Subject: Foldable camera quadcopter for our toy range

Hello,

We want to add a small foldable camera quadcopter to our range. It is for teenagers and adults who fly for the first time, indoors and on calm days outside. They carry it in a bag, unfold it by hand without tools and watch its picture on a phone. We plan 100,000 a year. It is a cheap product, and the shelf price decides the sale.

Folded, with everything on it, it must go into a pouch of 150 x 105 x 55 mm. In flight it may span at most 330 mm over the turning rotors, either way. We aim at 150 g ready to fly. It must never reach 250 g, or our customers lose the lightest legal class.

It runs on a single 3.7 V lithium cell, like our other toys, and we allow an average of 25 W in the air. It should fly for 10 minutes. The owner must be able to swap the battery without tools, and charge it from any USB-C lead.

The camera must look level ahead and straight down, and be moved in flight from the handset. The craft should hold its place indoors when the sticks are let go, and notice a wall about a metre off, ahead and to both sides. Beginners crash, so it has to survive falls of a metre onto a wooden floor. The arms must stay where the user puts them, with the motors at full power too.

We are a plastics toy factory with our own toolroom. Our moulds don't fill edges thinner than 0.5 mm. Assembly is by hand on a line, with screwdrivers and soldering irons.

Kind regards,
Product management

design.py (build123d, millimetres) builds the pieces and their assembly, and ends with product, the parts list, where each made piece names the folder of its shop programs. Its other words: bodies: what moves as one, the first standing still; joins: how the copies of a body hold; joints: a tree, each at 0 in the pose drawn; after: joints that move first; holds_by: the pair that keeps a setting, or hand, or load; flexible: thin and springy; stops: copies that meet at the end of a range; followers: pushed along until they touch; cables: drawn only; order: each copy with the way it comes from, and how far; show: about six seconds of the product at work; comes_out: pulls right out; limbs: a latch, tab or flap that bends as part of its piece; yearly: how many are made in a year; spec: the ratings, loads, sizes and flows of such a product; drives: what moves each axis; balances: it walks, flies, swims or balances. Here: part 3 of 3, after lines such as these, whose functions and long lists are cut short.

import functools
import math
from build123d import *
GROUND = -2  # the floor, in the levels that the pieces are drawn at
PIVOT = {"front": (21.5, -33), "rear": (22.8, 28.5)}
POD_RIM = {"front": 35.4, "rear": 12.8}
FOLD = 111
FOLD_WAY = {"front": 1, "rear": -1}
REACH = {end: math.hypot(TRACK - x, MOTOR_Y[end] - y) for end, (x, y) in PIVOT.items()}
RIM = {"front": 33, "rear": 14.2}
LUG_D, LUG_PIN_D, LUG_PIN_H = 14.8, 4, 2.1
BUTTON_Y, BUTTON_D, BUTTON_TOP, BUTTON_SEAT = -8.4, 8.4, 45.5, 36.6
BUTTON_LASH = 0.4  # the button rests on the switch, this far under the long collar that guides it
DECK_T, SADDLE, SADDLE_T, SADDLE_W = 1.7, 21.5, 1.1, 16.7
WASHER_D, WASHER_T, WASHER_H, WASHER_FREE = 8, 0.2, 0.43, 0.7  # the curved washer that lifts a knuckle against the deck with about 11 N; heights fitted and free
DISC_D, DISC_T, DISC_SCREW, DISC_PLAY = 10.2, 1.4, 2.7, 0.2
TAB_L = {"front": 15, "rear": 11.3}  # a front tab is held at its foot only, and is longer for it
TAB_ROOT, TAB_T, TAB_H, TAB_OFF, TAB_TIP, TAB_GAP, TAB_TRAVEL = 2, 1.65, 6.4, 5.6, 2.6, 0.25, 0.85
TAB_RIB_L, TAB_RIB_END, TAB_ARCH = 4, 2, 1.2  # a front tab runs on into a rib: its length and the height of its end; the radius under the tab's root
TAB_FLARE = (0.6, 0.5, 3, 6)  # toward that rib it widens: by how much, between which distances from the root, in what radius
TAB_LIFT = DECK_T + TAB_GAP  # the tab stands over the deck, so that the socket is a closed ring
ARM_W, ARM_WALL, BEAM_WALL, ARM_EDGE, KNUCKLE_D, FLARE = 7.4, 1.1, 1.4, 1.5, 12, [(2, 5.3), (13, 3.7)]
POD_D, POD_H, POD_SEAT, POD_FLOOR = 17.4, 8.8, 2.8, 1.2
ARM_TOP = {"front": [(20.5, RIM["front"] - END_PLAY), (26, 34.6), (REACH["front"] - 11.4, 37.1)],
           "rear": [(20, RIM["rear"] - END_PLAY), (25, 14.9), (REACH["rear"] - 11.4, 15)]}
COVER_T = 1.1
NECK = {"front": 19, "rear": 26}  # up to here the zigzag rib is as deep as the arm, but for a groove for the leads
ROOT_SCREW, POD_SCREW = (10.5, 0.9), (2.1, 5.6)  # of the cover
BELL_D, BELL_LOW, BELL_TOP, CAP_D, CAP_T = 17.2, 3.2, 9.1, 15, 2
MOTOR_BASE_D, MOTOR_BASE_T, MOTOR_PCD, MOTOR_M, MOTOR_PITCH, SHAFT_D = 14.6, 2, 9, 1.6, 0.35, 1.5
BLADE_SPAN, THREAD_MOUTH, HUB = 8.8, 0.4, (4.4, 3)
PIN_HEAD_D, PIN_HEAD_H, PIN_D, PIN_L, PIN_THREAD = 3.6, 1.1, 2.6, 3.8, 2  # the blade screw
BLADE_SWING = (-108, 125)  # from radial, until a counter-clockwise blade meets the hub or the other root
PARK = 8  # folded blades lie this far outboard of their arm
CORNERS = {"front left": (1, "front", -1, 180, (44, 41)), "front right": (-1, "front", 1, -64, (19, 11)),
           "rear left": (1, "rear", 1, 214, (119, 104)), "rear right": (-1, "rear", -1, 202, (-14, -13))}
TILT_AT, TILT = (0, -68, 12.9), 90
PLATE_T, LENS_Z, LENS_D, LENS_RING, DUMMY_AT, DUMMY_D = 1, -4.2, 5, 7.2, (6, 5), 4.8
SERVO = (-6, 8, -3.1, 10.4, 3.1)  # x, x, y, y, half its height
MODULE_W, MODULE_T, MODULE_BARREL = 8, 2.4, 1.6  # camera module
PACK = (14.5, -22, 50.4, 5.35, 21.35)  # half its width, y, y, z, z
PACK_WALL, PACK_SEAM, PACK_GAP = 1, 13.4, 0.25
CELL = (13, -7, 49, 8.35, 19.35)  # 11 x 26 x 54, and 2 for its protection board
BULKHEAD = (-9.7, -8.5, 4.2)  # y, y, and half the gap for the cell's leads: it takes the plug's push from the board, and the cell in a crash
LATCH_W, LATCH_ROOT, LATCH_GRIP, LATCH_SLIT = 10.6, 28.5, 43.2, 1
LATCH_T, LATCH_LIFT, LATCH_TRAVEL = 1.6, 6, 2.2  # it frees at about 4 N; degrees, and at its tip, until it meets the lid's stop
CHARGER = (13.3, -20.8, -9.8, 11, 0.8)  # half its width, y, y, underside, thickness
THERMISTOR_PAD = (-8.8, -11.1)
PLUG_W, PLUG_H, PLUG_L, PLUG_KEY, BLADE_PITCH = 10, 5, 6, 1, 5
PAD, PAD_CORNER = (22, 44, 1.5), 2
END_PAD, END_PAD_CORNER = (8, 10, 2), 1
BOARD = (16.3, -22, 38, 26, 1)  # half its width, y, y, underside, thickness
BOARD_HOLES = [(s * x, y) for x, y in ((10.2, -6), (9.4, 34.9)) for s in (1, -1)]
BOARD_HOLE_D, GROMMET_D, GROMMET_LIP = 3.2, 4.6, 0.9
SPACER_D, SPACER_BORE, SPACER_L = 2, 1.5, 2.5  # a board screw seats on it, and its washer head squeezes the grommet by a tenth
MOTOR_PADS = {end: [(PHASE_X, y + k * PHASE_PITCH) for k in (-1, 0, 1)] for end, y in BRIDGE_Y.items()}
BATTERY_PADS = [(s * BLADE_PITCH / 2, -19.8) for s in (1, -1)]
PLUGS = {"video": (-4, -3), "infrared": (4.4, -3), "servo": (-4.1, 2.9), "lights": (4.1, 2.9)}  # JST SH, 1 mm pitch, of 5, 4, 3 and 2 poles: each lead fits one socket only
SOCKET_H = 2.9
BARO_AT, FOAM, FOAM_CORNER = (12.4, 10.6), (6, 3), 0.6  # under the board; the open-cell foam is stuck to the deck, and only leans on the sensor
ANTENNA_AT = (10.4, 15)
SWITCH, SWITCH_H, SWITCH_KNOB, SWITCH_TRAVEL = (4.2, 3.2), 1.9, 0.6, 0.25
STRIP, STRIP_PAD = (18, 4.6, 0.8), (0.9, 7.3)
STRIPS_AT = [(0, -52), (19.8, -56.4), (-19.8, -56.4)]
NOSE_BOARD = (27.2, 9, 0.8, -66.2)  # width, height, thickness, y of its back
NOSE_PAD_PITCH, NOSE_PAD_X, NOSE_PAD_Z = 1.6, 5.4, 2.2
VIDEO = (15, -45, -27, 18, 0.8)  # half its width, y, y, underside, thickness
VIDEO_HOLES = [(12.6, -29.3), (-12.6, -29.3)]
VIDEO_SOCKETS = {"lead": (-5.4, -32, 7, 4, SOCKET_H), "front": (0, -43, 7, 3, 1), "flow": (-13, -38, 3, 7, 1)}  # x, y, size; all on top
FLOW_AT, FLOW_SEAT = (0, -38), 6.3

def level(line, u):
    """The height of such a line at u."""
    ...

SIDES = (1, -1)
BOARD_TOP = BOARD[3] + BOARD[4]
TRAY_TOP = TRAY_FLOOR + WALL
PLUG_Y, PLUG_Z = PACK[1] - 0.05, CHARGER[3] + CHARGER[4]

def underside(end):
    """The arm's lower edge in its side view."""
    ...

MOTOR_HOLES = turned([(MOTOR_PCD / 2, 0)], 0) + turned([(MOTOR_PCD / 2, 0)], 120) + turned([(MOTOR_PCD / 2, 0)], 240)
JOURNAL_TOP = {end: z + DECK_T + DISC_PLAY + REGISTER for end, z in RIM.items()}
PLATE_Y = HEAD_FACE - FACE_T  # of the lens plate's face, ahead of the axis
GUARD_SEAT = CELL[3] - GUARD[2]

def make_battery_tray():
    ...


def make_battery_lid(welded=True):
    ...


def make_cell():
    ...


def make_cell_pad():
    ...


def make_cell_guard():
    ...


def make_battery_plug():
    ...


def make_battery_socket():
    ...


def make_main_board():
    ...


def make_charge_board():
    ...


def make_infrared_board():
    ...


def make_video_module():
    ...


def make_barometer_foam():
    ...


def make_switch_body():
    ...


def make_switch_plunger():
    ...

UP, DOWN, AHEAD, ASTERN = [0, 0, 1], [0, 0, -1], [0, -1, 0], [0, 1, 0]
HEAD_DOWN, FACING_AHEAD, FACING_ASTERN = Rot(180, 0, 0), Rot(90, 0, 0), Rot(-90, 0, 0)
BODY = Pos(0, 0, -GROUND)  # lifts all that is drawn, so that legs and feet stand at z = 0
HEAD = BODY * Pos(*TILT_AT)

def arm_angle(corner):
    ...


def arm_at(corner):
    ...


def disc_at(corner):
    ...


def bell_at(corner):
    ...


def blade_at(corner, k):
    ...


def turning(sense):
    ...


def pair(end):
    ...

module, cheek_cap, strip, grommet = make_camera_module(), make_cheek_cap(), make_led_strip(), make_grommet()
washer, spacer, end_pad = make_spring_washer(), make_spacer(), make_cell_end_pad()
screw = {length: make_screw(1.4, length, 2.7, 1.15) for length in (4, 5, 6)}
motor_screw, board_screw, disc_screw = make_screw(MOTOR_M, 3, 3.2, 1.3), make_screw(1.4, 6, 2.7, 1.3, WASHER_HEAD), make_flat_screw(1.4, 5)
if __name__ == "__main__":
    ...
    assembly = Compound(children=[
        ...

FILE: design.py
        BODY * Pos(*FLOW_AT, FLOW_SEAT) * HEAD_DOWN * module,  # Flow camera-1
        BODY * Pos(0, 0, VIDEO[3]) * make_video_module(),  # Video module-1
        *[BODY * Pos(x, y, VIDEO[3] + VIDEO[4]) * screw[4] for x, y in VIDEO_HOLES],  # Video screw
        BODY * Pos(0, 0, BOARD[3]) * make_main_board(),  # Main board-1
        *[BODY * Pos(x, y, BOARD[3]) * grommet for x, y in BOARD_HOLES],  # Board grommet
        *[BODY * Pos(x, y, BOARD[3] - GROMMET_LIP) * spacer for x, y in BOARD_HOLES],  # Grommet spacer
        *[BODY * Pos(x, y, BOARD[3] - GROMMET_LIP + SPACER_L) * board_screw for x, y in BOARD_HOLES],  # Board screw
        BODY * Pos(*BARO_AT, SADDLE + SADDLE_T) * make_barometer_foam(),  # Barometer foam-1
        BODY * Pos(0, BUTTON_Y, BOARD_TOP) * make_switch_body(),  # Power switch body-1
        BODY * Pos(0, BUTTON_Y, BOARD_TOP) * make_switch_plunger(),  # Power switch plunger-1
        BODY * Pos(0, NOSE_BOARD[3], TRAY_TOP) * FACING_AHEAD * make_infrared_board(),  # Infrared board-1
        *[BODY * Pos(x, y, RIM["front"] + DECK_T) * strip for x, y in STRIPS_AT],  # LED strip
        BODY * make_battery_plug(),  # Battery plug-1
        BODY * make_battery_tray(),  # Battery tray-1
        BODY * make_battery_lid(),  # Battery lid-1
        BODY * make_cell(),  # Battery cell-1
        BODY * Pos(0, (CELL[1] + CELL[2]) / 2, PACK[4] - PACK_WALL - PAD[2]) * make_cell_pad(),  # Cell pad-1
        *[BODY * Pos(s * (BULKHEAD[2] + 0.4 + END_PAD[0] / 2), BULKHEAD[1] - 0.03, (CELL[3] + CELL[4]) / 2) * FACING_ASTERN * end_pad for s in SIDES],  # Cell end pad
        BODY * Pos(0, (CELL[1] + CELL[2]) / 2, GUARD_SEAT) * make_cell_guard(),  # Cell guard-1
        BODY * Pos(0, 0, CHARGER[3]) * make_charge_board(),  # Charge board-1
        BODY * make_battery_socket(),  # Battery socket-1
    ])


# ---------------------------------------------------------------- the product

BLADE_SCREW = "Blade screw, thread lock"
LENS_COPIES = ["Centre lens-1", "Left eye lens-1", "Right eye lens-1", "Left tail lens-1", "Right tail lens-1"]


def copies(piece, count, group=0):
    return [f"{piece}-{group * count + k + 1}" for k in range(count)]


def own(corner, piece, count=1):
    """This corner's copies of a piece that every corner has."""
    return copies(piece, count, list(CORNERS).index(corner))


def arm_copy(corner):
    end = CORNERS[corner][1]
    return f"{end.capitalize()} arm-{pair(end).index(corner) + 1}"


def cover_copy(corner):
    end = CORNERS[corner][1]
    return f"{'Front arm cover with leg' if end == 'front' else 'Rear arm cover with foot'}-{pair(end).index(corner) + 1}"


def blade_copies(corner):
    sense = CORNERS[corner][2]
    return copies("Counter-clockwise propeller blade" if sense > 0 else "Clockwise propeller blade", 2, turning(sense).index(corner))


def motor_copies(corner):
    return [own(corner, f"Motor {part}")[0] for part in ("base", "stator", "bell", "cap")]


def spot(place):
    return [round(v, 3) for v in place.position]


def parked(corner, turns=0):
    """Rotor and blades laid back along the arm, so that it can fold."""
    side, end, sense, bell_angle, blade_angles = CORNERS[corner]
    back = arm_angle(corner) + 180 + side * FOLD_WAY[end] * PARK
    turn = (back + 90 - bell_angle) * sense % 360
    return {f"{corner} rotor": round(turn + 360 * turns, 1), f"{corner} blade 1": -90 - blade_angles[0], f"{corner} blade 2": 90 - blade_angles[1]}


def swing(corner, k):
    _, _, sense, _, blade_angles = CORNERS[corner]
    return sorted(sense * angle - blade_angles[k] for angle in BLADE_SWING)


def corner_joints(corner):
    side, end, sense, _, blade_angles = CORNERS[corner]
    below = corner.replace("front", "rear")
    first = {**parked(below), f"{below} fold": FOLD} if end == "front" else {}
    return [{"name": f"{corner} fold", "type": "hinge", "on": "frame", "moves": f"{corner} arm", "at": spot(disc_at(corner)), "axis": [0, 0, side * FOLD_WAY[end]],
             "range": [0, FOLD], "lifted": True, "after": {**first, **parked(corner)}, "holds_by": [*own(corner, "Pivot disc"), "Deck-1"]},  # a lobe of the disc drops into the notch of the deck's tab
            {"name": f"{corner} rotor", "type": "hinge", "on": f"{corner} arm", "moves": f"{corner} rotor", "at": spot(bell_at(corner) * Pos(0, 0, BELL_LOW)), "axis": [0, 0, sense]},
            *({"name": f"{corner} blade {k + 1}", "type": "hinge", "on": f"{corner} rotor", "moves": f"{corner} blade {k + 1}", "at": spot(blade_at(corner, k) * Pos(0, 0, 2)), "axis": UP,
               "range": swing(corner, k), "after": {f"{corner} blade {2 - k}": -blade_angles[1 - k]}} for k in (0, 1))]


def detent(corner):
    side, end, *_ = CORNERS[corner]
    (x, y), low = PIVOT[end], RIM[end] + TAB_LIFT
    free, back = {"front": (TAB_L[end] - TAB_ARCH, TAB_ROOT + TAB_FLARE[0]), "rear": (TAB_L[end] - 0.3, TAB_ROOT + 0.3)}[end]
    xs = sorted(side * (x - TAB_OFF + d) for d in (-back, 0.1))
    return {"name": f"{corner} detent", "of": "Deck-1", "box": [[xs[0], y - free, low - 0.1], [xs[1], y + TAB_TIP + 0.2, low + TAB_H + 0.2]],
            "at": [side * (x - TAB_OFF - TAB_ROOT / 2), y - free, low + 1], "axis": [0, 0, side], "range": [0, round(math.degrees(math.atan(TAB_TRAVEL / free)), 1)]}


def wires(d, colours, way, across=(1, 0, 0), pitches=(None, None)):
    """Leads that run side by side along one way of (body, point, direction), and at its ends spread along x to the pitch of their pads."""
    steps = [Vector(*across) * d * 1.05 for _ in way]
    steps[0], steps[-1] = (Vector(pitch, 0, 0) if pitch else steps[0] for pitch in pitches)
    return [{"d": d, "finish": f"{colour} plastic",
             "through": [[body, [round(v, 2) for v in BODY.position + Vector(*p) + step * (k - (len(colours) - 1) / 2)], list(along)] for (body, p, along), step in zip(way, steps)]}
            for k, colour in enumerate(colours)]


def socket(name, way=DOWN):
    return "frame", (*PLUGS[name], BOARD_TOP + SOCKET_H), way


def strip_pads(k, end, way):
    """The pair of pads at the front (-1) or rear (1) end of an LED strip."""
    return "frame", (STRIPS_AT[k][0], STRIPS_AT[k][1] + end * STRIP_PAD[1], SHELF_TOP), way

def motor_leads(corner):
    """Three phases: out of the motor's base, along the arm, up the journal, and in a free loop down onto the main board."""
    side, end, *_ = CORNERS[corner]
    reach, seat, (x, y), body = REACH[end], POD_RIM[end] - POD_SEAT, PIVOT[end], f"{corner} arm"
    floor = lambda u: level(underside(end), u) + COVER_T
    on_arm = lambda p, along: [body, spot(arm_at(corner) * Pos(*p)), [round(v, 3) for v in Vector(*along).rotate(Axis.Z, arm_angle(corner))]]
    on_frame = lambda p, along: ["frame", [round(v, 2) for v in (side * p[0], p[1], p[2] - GROUND)], [side * along[0], *along[1:]]]
    out = []
    for k, (colour, (px, py)) in enumerate(zip(("red", "yellow", "black"), MOTOR_PADS[end])):
        v, (a, b), back = 0.85 * (k - 1), [(-0.23, -0.41), (0.47, 0), (-0.23, 0.41)][k], (-1, 0, 0)  # side by side, and as a bundle
        run, beside = floor(ROOT_SCREW[0]) + 0.95, ROOT_SCREW[1] - 2.3
        way = [on_arm((reach - 6, v, seat + MOTOR_BASE_T + 0.3), DOWN), on_arm((reach - 6, v, seat - POD_FLOOR + 0.3), DOWN), on_arm((reach - 9.2, v, seat - 3.9), back),
               *(on_arm((u, b + beside, floor(u) + 0.95 + a), back) for u in (reach - 16, 42, NECK[end] + 2, NECK[end] - 5, ROOT_SCREW[0] - 1.5)),
               on_arm((3.1 + a, b - 0.2, run + a), back), on_arm((a, b, ARM_TOP[end][0][1] - ARM_WALL + 0.4), UP), on_arm((a, b, JOURNAL_TOP[end] + DISC_T - 0.2), UP)]
        if end == "front":
            way += [on_frame((x - 2 + v, y + 4.6 + v / 2, 40.4), (-0.4, 0.9, 0)), on_frame((px + 0.6 + v, -21, 38.6 + v), (-0.3, 0.85, -0.4)), on_frame((px, py, 30.5), DOWN), on_frame((px, py, BOARD_TOP), DOWN)]
        else:
            notch = y + 6.2
            way += [on_frame((x - 3.2 + v * 0.6, y + 2.8 + v * 0.8, 21.3), (-0.75, 0.62, 0.2)), on_frame((14.8 + v, notch, 26), UP), on_frame((14.4 + v, notch, 29.4), UP),
                    on_frame(((14.4 + v + px) / 2, (notch + py) / 2, 33.4 - 0.7 * k), AHEAD), on_frame((px, py, 29.4), DOWN), on_frame((px, py, BOARD_TOP), DOWN)]
        out.append({"d": 0.8, "finish": f"{colour} plastic", "through": way})
    return out


BLACK, MILKY = "#37383a plastic", "#e9f1ee plastic"
MOTOR = "brushless outrunner motor 1503, 3800 KV, 3.7 V 4 A, shaft 1.5"
SERVO_NAME = "hobby servo 2 g, 3.7 V, plastic gears and potentiometer, 0.015 N m"
SWITCH_NAME = "tactile switch 4.2 x 3.2 x 2.5, surface mount, 1.6 N"
CAMERA_NAME = "CMOS camera module 8 x 8, 480p, with flex lead"
SHELF_TOP = RIM["front"] + DECK_T + STRIP[2]
VIDEO_TOP = VIDEO[3] + VIDEO[4]


def moulded(folder, material="ABS", finish=BLACK, **more):
    return {"folder": folder, "material": material, "finish": finish, **more}


def tapped(spots, z0, z1):
    return [{"male": False, "d": MOTOR_M, "pitch": MOTOR_PITCH, "from": [x, y, z0], "to": [x, y, z1]} for x, y in spots]


def tapping(length):
    return {"bought": f"TAPPING 1.4x{length}", "finish": "blackened steel"}


def special(head, length, start):
    """A thread-forming screw with another head than a pan."""
    return {"bought": f"{head} thread-forming screw 1.4 x {length}, cross recess", "material": "steel", "finish": "blackened steel", "grams": 0.08,
            "threads": [{"male": True, "d": 1.4, "pitch": -0.45, "from": [0, 0, -start], "to": [0, 0, -length]}]}


def put(names, way=None, travel=30):
    return {"put": [names] if isinstance(names, str) else names, **({"from": way, "travel": travel} if way else {})}


product = {
    "name": "Folding camera quadcopter drone",
    "yearly": 100000,
    "balances": True,
    "pieces": {
        "Lower hull": moulded("lower_hull"), "Deck": moulded("deck"), "Canopy": moulded("canopy", set=True), "Nose trim": moulded("nose_trim", finish="#222324 plastic"),
        "Centre lens": moulded("centre_lens", "PC", MILKY),
        "Left eye lens": moulded("left_eye_lens", "PC", "#3fe08a plastic"), "Right eye lens": moulded("right_eye_lens", "PC", "#3fe08a plastic"),
        "Left tail lens": moulded("left_tail_lens", "PC", MILKY), "Right tail lens": moulded("right_tail_lens", "PC", MILKY),
        "Power button": moulded("power_button", finish="white plastic"),
        "Front arm": moulded("front_arm"), "Rear arm": moulded("rear_arm"),
        "Front arm cover with leg": moulded("front_arm_cover"), "Rear arm cover with foot": moulded("rear_arm_cover"),
        "Pivot disc": moulded("pivot_disc", "acetal (POM)", "white plastic"),
        "Spring washer": {"bought": f"curved spring washer {LUG_PIN_D + 0.2} x {WASHER_D} x {WASHER_T}, free height {WASHER_FREE}", "material": "spring steel", "finish": "steel", "grams": 0.04, "flexible": True},
        "Clockwise propeller blade": moulded("clockwise_blade", "PA6-GF30"), "Counter-clockwise propeller blade": moulded("counter_clockwise_blade", "PA6-GF30"),
        # A pivot, not a clamp: its shoulder seats on the motor's cap and leaves the blade free. The thread lock goes on as it is fitted.
        BLADE_SCREW: {"folder": "blade_screw", "material": "bolt steel 23MnB4", "finish": "nickel steel",
                      "threads": [{"male": True, "d": MOTOR_M, "pitch": MOTOR_PITCH, "from": [0, 0, 0], "to": [0, 0, -PIN_THREAD]}]},
        "Motor base": {"bought": MOTOR, "material": "aluminium", "finish": "black anodised", "grams": 1.3, "threads": tapped(MOTOR_HOLES, 0, MOTOR_BASE_T)},
        "Motor stator": {"bought": MOTOR, "material": "copper on silicon steel", "finish": "copper", "grams": 3.4},
        "Motor bell": {"bought": MOTOR, "material": "steel and magnets", "finish": "chrome", "grams": 2.3},
        "Motor cap": {"bought": MOTOR, "material": "aluminium", "finish": "black anodised", "grams": 1, "threads": tapped([(s * BLADE_SPAN / 2, 0) for s in SIDES], BELL_TOP - THREAD_MOUTH, BELL_TOP - CAP_T)},
        "Camera front shell": moulded("camera_front_shell"), "Camera back shell": moulded("camera_back_shell"),
        "Lens plate": moulded("lens_plate", finish="#9b9c9e plastic"),
        "Left cheek": moulded("left_cheek"), "Right cheek": moulded("right_cheek"), "Cheek cap": moulded("cheek_cap"),
        "Tilt servo case": {"bought": SERVO_NAME, "material": "plastic", "finish": "black plastic", "grams": 1.9},
        "Tilt servo output": {"bought": SERVO_NAME, "material": "acetal", "finish": "white plastic", "grams": 0.1},
        "Front camera": {"bought": CAMERA_NAME, "material": "plastic and glass", "finish": "#77787a plastic", "grams": 0.6},
        "Flow camera": {"bought": CAMERA_NAME, "material": "plastic and glass", "finish": "#77787a plastic", "grams": 0.6},
        "Video module": {"bought": "Wi-Fi video and optical flow module, 2.4 GHz, 3.7 V 0.8 W", "material": "circuit board", "finish": "green plastic", "grams": 2.8},
        "Main board": {"folder": "main_board", "material": "FR4", "finish": "green"}, "Charge board": {"folder": "charge_board", "material": "FR4", "finish": "green"},
        "Infrared board": {"folder": "infrared_board", "material": "FR4", "finish": "black"}, "LED strip": {"folder": "led_strip", "material": "FR4", "finish": "white"},
        "Board grommet": moulded("board_grommet", "silicone", "grey rubber"),
        "Grommet spacer": {"bought": f"brass spacer tube {SPACER_D} x {SPACER_BORE} x {SPACER_L}", "material": "brass", "finish": "brass", "grams": 0.03},
        "Barometer foam": {"folder": "barometer_foam", "material": "foam", "finish": "black foam"}, "Cell pad": {"folder": "cell_pad", "material": "foam", "finish": "black foam"},
        "Cell end pad": {"folder": "cell_end_pad", "material": "foam", "finish": "black foam"}, "Cell guard": {"folder": "cell_guard", "material": "PC", "finish": "black plastic"},
        "Power switch body": {"bought": SWITCH_NAME, "material": "plastic and steel", "finish": "steel", "grams": 0.05},
        "Power switch plunger": {"bought": SWITCH_NAME, "material": "brass", "finish": "brass", "grams": 0.02},
        "Battery tray": moulded("battery_tray"), "Battery lid": moulded("battery_lid", set=True),
        "Battery cell": {"bought": "lithium polymer pouch cell 112654, 3.7 V, 1.5 Ah, 25C, with protection board and thermistor", "material": "foil pouch, lithium polymer", "finish": "silver foil", "grams": 31},
        "Battery plug": {"bought": "battery blade plug with mounting flange, 2 poles, 5 mm pitch, 20 A", "material": "nylon and plated brass", "finish": "black plastic", "grams": 0.7},
        "Battery socket": {"bought": "battery blade socket, 2 poles, 5 mm pitch, 20 A", "material": "nylon and plated brass", "finish": "black plastic", "grams": 0.6},
        "Shell screw": tapping(6), "Board screw": special("washer head", 6, 0), "Button screw": special("washer head", 6, 0), "Deck screw": tapping(5), "Disc screw": special("countersunk", 5, 0.6),
        "Camera screw": tapping(5), "Cheek screw": tapping(5), "Pod screw": tapping(5), "Cover screw": tapping(4), "Video screw": tapping(4),
        "Motor screw": {"bought": "ISO7045 M1.6x3", "finish": "blackened steel"},
    },
    "bodies": {
        "frame": ["Lower hull-1"],
        **{f"{c} arm": [arm_copy(c), cover_copy(c), *own(c, "Cover screw"), *own(c, "Pod screw", 2), *own(c, "Pivot disc"), *own(c, "Disc screw", 2), *motor_copies(c)[:2], *own(c, "Motor screw", 3)] for c in CORNERS},
        **{f"{c} rotor": [*motor_copies(c)[2:], *own(c, BLADE_SCREW, 2)] for c in CORNERS},
        **{f"{c} blade {k + 1}": [blade_copies(c)[k]] for c in CORNERS for k in (0, 1)},
        "camera": ["Camera front shell-1", "Camera back shell-1", "Lens plate-1", "Front camera-1", "Tilt servo case-1", *copies("Camera screw", 2)],
        "battery": ["Battery tray-1", "Battery lid-1", "Battery cell-1", "Cell pad-1", *copies("Cell end pad", 2), "Cell guard-1", "Charge board-1", "Battery socket-1"],
        "button": ["Power button-1", "Power switch plunger-1"],
    },
    "joins": [
        *(["Canopy-1", lens, "stake"] for lens in LENS_COPIES),
        ["Lens plate-1", "Camera front shell-1", "glue"], ["Front camera-1", "Lens plate-1", "glue"], ["Tilt servo case-1", "Camera back shell-1", "glue"],
        ["Cheek cap-1", "Left cheek-1", "glue"], ["Cheek cap-2", "Right cheek-1", "glue"],
        ["Flow camera-1", "Lower hull-1", "glue"], ["Battery plug-1", "Lower hull-1", "glue"],
        *([name, "Deck-1", "glue"] for name in copies("LED strip", 3)),
        ["Barometer foam-1", "Deck-1", "glue"], ["Power switch body-1", "Main board-1", "solder"],
        ["Battery socket-1", "Charge board-1", "solder"], ["Battery lid-1", "Battery tray-1", "weld"], ["Cell pad-1", "Battery cell-1", "glue"],
        *([name, "Battery tray-1", "glue"] for name in ("Cell guard-1", *copies("Cell end pad", 2))),
    ],
    "joints": [
        *(joint for c in CORNERS for joint in corner_joints(c)),
        {"name": "camera tilt", "type": "hinge", "on": "frame", "moves": "camera", "at": spot(HEAD), "axis": [1, 0, 0], "range": [0, TILT]},
        {"name": "battery", "type": "slide", "on": "frame", "moves": "battery", "at": [0, 15, PACK_SEAM - GROUND], "axis": ASTERN, "range": [0, 67], "comes_out": True, "after": {"battery latch": LATCH_LIFT}},
        {"name": "power button", "type": "slide", "on": "frame", "moves": "button", "at": [0, BUTTON_Y, BUTTON_SEAT - GROUND], "axis": DOWN, "range": [-BUTTON_LASH, SWITCH_TRAVEL], "holds_by": ["Power switch plunger-1", "Power switch body-1"]},
    ],
    "stops": [
        *({"joint": f"{c} fold", "at": at, "between": [arm_copy(c), "Lower hull-1"]} for c in CORNERS for at in (0, FOLD)),
        {"joint": "battery latch", "at": LATCH_LIFT, "between": ["battery latch", "Battery lid-1"]},
        {"joint": "battery", "at": 0, "between": ["Battery socket-1", "Battery plug-1"]},
        {"joint": "power button", "at": -BUTTON_LASH, "between": ["Power button-1", "Canopy-1"]},
        {"joint": "power button", "at": SWITCH_TRAVEL, "between": ["Power switch plunger-1", "Power switch body-1"]},
    ],
    "limbs": [  # at the levels that their pieces are drawn at
        *(detent(c) for c in CORNERS),
        {"name": "battery latch", "of": "Battery tray-1", "box": [[-LATCH_W / 2 - 0.3, LATCH_ROOT, PACK[3] - 2], [LATCH_W / 2 + 0.3, PACK[2] + 0.3, PACK[3] + LATCH_T + 0.2]],
         "at": [0, LATCH_ROOT, PACK[3] + LATCH_T / 2], "axis": [1, 0, 0], "range": [0, LATCH_LIFT]},
    ],
    "followers": [{"joint": f"{c} detent", "between": [f"{c} detent", *own(c, "Pivot disc")], "toward": -1} for c in CORNERS],
    # A motor gives 2.5 mN m an ampere: 2 A lasting and 3.6 A at 11,000 rpm, straight on its blades, which the spin throws out.
    "drives": [
        *({"joint": f"{c} rotor", "by": motor_copies(c)[1:3], "rated": 0.005, "peak": 0.009, "speed": 66000} for c in CORNERS),
        {"joint": "camera tilt", "by": ["Tilt servo output-1", "Tilt servo case-1"], "rated": 0.008, "peak": 0.015, "speed": 40},
    ],
    # Rails: VBAT 3.7 V from the cell, 5 A in hover and 15 A at full thrust, through the blade plug and two 18 AWG leads to the main board;
    #   +3V3 0.15 A from the main board's regulator, latched by the power button; VSW, VBAT behind a switching transistor, 0.6 A; 5 V 0.5 A from USB-C to the charge board, with the battery taken out.
    # Cell: its own protection board cuts off a short or a deep discharge, and its thermistor's lead stops the charger below 10 and above 50 degrees.
    # Motors: each has its own controller and bridge of six MOSFETs that are rated for a gate drive of 3 V or less, and three 26 AWG leads through arm and journal. They have no brake or encoder.
    #   A controller compares the idle phase with the star point of three resistors, and shuts its bridge when a blocked rotor gives no more crossings.
    #   The controllers stay on the cell; a resistor holds each throttle line low while the flight processor is off or in reset.
    #   Motor and battery leads are soldered in from above, by colour, with the canopy off; no plug would pass a journal.
    # Tilt servo: VSW and a pulse from the flight processor, by a three-core lead. Video module: VSW, two grounds and a serial line, five cores; both cameras reach it by their flex leads.
    # Infrared board: +3V3, a pulse and its echo, four cores. LED strips: VBAT through a transistor, two cores. Gyro, barometer, radio and the two side infrared pairs sit on the main board.
    # Stop: the handset's stop key reaches the flight processor by radio, and it shuts all four bridges.
    "cables": [
        *(lead for c in CORNERS for lead in motor_leads(c)),
        *(wire for (x, y), colour in zip(BATTERY_PADS, ("red", "black")) for wire in (
            *wires(1.7, [colour], [("frame", (x, PLUG_Y - PLUG_L / 2, PLUG_Z + PLUG_H), UP), ("frame", (x, y - 10.6, 30.5), UP), ("frame", (x, y - 5.3, 35.8), ASTERN), ("frame", (x, y, 30.5), DOWN),
                                   ("frame", (x, y, BOARD_TOP), DOWN)]),
            *wires(1.7, [colour], [("battery", (0.6 * x, CELL[1], PACK_SEAM + 1.2), AHEAD), ("battery", (x, PACK[1] + PLUG_L, PACK_SEAM + 1.2), AHEAD)]))),
        *wires(0.6, ["white"], [("battery", (-3.2, CELL[1], PACK_SEAM + 1.2), AHEAD), ("battery", (-6.2, THERMISTOR_PAD[1], PACK_SEAM + 1.2), (-1, 0, 0)), ("battery", (*THERMISTOR_PAD, PLUG_Z), DOWN)]),
        *wires(0.6, ("red", "black", "white", "yellow", "black"), [("frame", (*VIDEO_SOCKETS["lead"][:2], VIDEO_TOP + SOCKET_H), UP), ("frame", (-5.6, -28, 29), (0, 0.7, 0.7)), ("frame", (-5.6, -19, 32.6), ASTERN),
                                                                   ("frame", (-5.6, -7, 32.8), ASTERN), socket("video")], pitches=(1, 1)),
        *wires(0.6, ("red", "black", "white", "blue"), [("frame", (NOSE_PAD_X, NOSE_BOARD[3], TRAY_TOP + NOSE_PAD_Z), ASTERN), ("frame", (NOSE_PAD_X, -58, 30.4), ASTERN), ("frame", (NOSE_PAD_X, -32, 30.4), ASTERN),
                                                        ("frame", (5.6, -19, 32.6), ASTERN), ("frame", (5.6, -7, 32.8), ASTERN), socket("infrared")], pitches=(NOSE_PAD_PITCH, 1)),
        # The camera's leads pass the gate at the height that its slot swings about, and have a loop of slack behind it
        *wires(0.5, ("red", "black", "white"), [("camera", (0, TILT_AT[1] + 7.4, TILT_AT[2] - SERVO[4]), DOWN), ("camera", (0, TILT_AT[1] + 10.4, TILT_AT[2] - 5.5), (0, 0.9, 0.3)),
                                                ("frame", (0, -51, 16.5), UP), ("frame", (-1, -47.5, 24), ASTERN), ("frame", (-2.5, -42, 22.5), ASTERN), ("frame", (-5.6, -34, 28), (0, 0.8, 0.6)),
                                                ("frame", (-5.8, -20, 34), ASTERN), ("frame", (-10, -10, 33.4), ASTERN), ("frame", (-7.6, 0.6, 33.4), (0.7, 0.7, 0)), socket("servo")], pitches=(None, 1)),
        *wires(0.3, ["amber"], [("camera", (0, TILT_AT[1] + PLATE_T + MODULE_T - PLATE_Y, TILT_AT[2] - 7), ASTERN), ("camera", (0, TILT_AT[1] + 10.2, TILT_AT[2] - 6.8), (0, 0.9, 0.3)),
                                ("frame", (0, -51, 13.4), ASTERN), ("frame", (0, -46, 12), ASTERN), ("frame", (0, -43.5, 14), UP), ("frame", (0, -46, 16), AHEAD), ("frame", (0, -48.5, 17.7), UP),
                                ("frame", (0, VIDEO_SOCKETS["front"][1] - 1.5, VIDEO_TOP + 0.5), ASTERN)]),
        *wires(0.3, ["amber"], [("frame", (*FLOW_AT, FLOW_SEAT + MODULE_T), UP), ("frame", (-9, FLOW_AT[1], 13), (-1, 0, 0.2)), ("frame", (-16.5, FLOW_AT[1], 17.5), UP),
                                ("frame", (VIDEO_SOCKETS["flow"][0] - 1.5, FLOW_AT[1], VIDEO_TOP + 0.5), (1, 0, 0))]),
        *wires(0.6, ("red", "black"), [socket("lights", UP), ("frame", (7.6, 0.6, 33.4), (0.7, -0.7, 0)), ("frame", (10, -10, 34.5), AHEAD), ("frame", (6, -32, 39.5), (-0.3, -1, 0)), strip_pads(0, 1, DOWN)],
               pitches=(1, 2 * STRIP_PAD[0])),
        *(wire for k, s in enumerate(SIDES, 1) for wire in wires(0.6, ("red", "black"), [strip_pads(0, -1, UP), ("frame", (s * 4, -60.2, 38), (s, -0.25, 0)), ("frame", (s * 16.6, -63.2, 38), (s, -0.1, 0)),
                                                                                         strip_pads(k, -1, DOWN)], (0, s, 0), [2 * STRIP_PAD[0]] * 2)),
        # Quarter-wave aerials of the radio and the video module
        *wires(0.8, ["grey"], [("frame", (*ANTENNA_AT, BOARD_TOP), UP), ("frame", (ANTENNA_AT[0] - 5, ANTENNA_AT[1], 33.5), (-1, 0, 0)), ("frame", (ANTENNA_AT[0] - 27, ANTENNA_AT[1], 33.5), (-1, 0, 0))]),
        *wires(0.8, ["grey"], [("frame", (13, VIDEO[1] + 4, VIDEO_TOP), UP), ("frame", (15.5, VIDEO[1] - 1, 29.6), AHEAD), ("frame", (17, -64, 30), AHEAD)]),
    ],
    "order": [
        *({"group": f"{c} arm", "steps": [put(arm_copy(c)), put(motor_copies(c), UP), put(own(c, "Motor screw", 3), DOWN), put(cover_copy(c), DOWN), put([*own(c, "Cover screw"), *own(c, "Pod screw", 2)], DOWN)]} for c in CORNERS),
        {"group": "chassis", "steps": [put("Deck-1"), *(put(f"@{c} arm", DOWN, 50) for c in CORNERS), put(copies("Pivot disc", 4), UP), put(copies("Disc screw", 8), UP), put("Barometer foam-1", UP)]},
        {"group": "main board", "steps": [put("Main board-1"), put(["Power switch body-1", "Power switch plunger-1"], UP), put(copies("Board grommet", 4), UP),
                                          put(copies("Grommet spacer", 4), UP)]},
        {"group": "camera", "steps": [put("Camera front shell-1"), put("Lens plate-1", ASTERN), put("Front camera-1", ASTERN), put(["Tilt servo case-1", "Tilt servo output-1"], ASTERN),
                                      put("Camera back shell-1", ASTERN), put(copies("Camera screw", 2), ASTERN), put("Left cheek-1", [1, 0, 0]), put("Right cheek-1", [-1, 0, 0]),
                                      put("Cheek cap-1", [1, 0, 0]), put("Cheek cap-2", [-1, 0, 0])]},
        {"group": "canopy", "steps": [put("Canopy-1"), put(LENS_COPIES, DOWN, 40), put("Power button-1", DOWN, 40), put("Button screw-1", DOWN)]},
        {"group": "nose", "steps": [put("Infrared board-1"), put("Nose trim-1", AHEAD)]},
        {"group": "charger", "steps": [put("Charge board-1"), put("Battery socket-1", UP)]},
        {"group": "battery", "steps": [put("Battery tray-1"), put("@charger", UP), put("Cell guard-1", UP), put(copies("Cell end pad", 2), UP), put("Battery cell-1", UP), put("Cell pad-1", UP), put("Battery lid-1", UP)]},
        put("Lower hull-1"), put(["Flow camera-1", "Battery plug-1"], UP, 40), put("@nose", UP, 40), put("Video module-1", UP), put(copies("Video screw", 2), UP),
        put("@camera", AHEAD, 45), put(copies("Cheek screw", 2), AHEAD, 40),  # both cameras are plugged in now, while the hull is open
        put(copies("Spring washer", 4), UP, 40), put("@chassis", UP, 50), put(copies("Deck screw", 2), UP), put(copies("LED strip", 3), UP), put("@main board", UP), put(copies("Board screw", 4), UP),
        put("@canopy", UP, 40), put(copies("Shell screw", 4), DOWN, 40),
        put([blade for c in CORNERS for blade in blade_copies(c)], UP), put(copies(BLADE_SCREW, 8), UP), put("@battery", ASTERN, 75),
    ],
    "show": [
        {"move": {"power button": SWITCH_TRAVEL}, "seconds": 0.15}, {"move": {"power button": 0}, "light": True, "seconds": 0.15},
        {"move": {**{f"{c} rotor": 360 for c in CORNERS}, **{f"{c} blade {k + 1}": -CORNERS[c][4][k] for c in CORNERS for k in (0, 1)}}, "seconds": 0.6},
        {"move": {**{f"{c} rotor": 1800 for c in CORNERS}, "camera tilt": TILT}, "seconds": 1.6, "steady": True},
        {"move": {**{f"{c} rotor": 2880 for c in CORNERS}, "camera tilt": 0}, "seconds": 1.2, "steady": True},
        {"move": {joint: value for c in CORNERS for joint, value in parked(c, 8).items()}, "seconds": 0.7},
        {"move": {f"{c} fold": FOLD for c in pair("rear")}, "seconds": 1}, {"move": {f"{c} fold": FOLD for c in pair("front")}, "seconds": 1},
    ],
    "spec": {"grams": 150, "volts": 3.7, "watts": 25, "run_hours": 0.17},
}
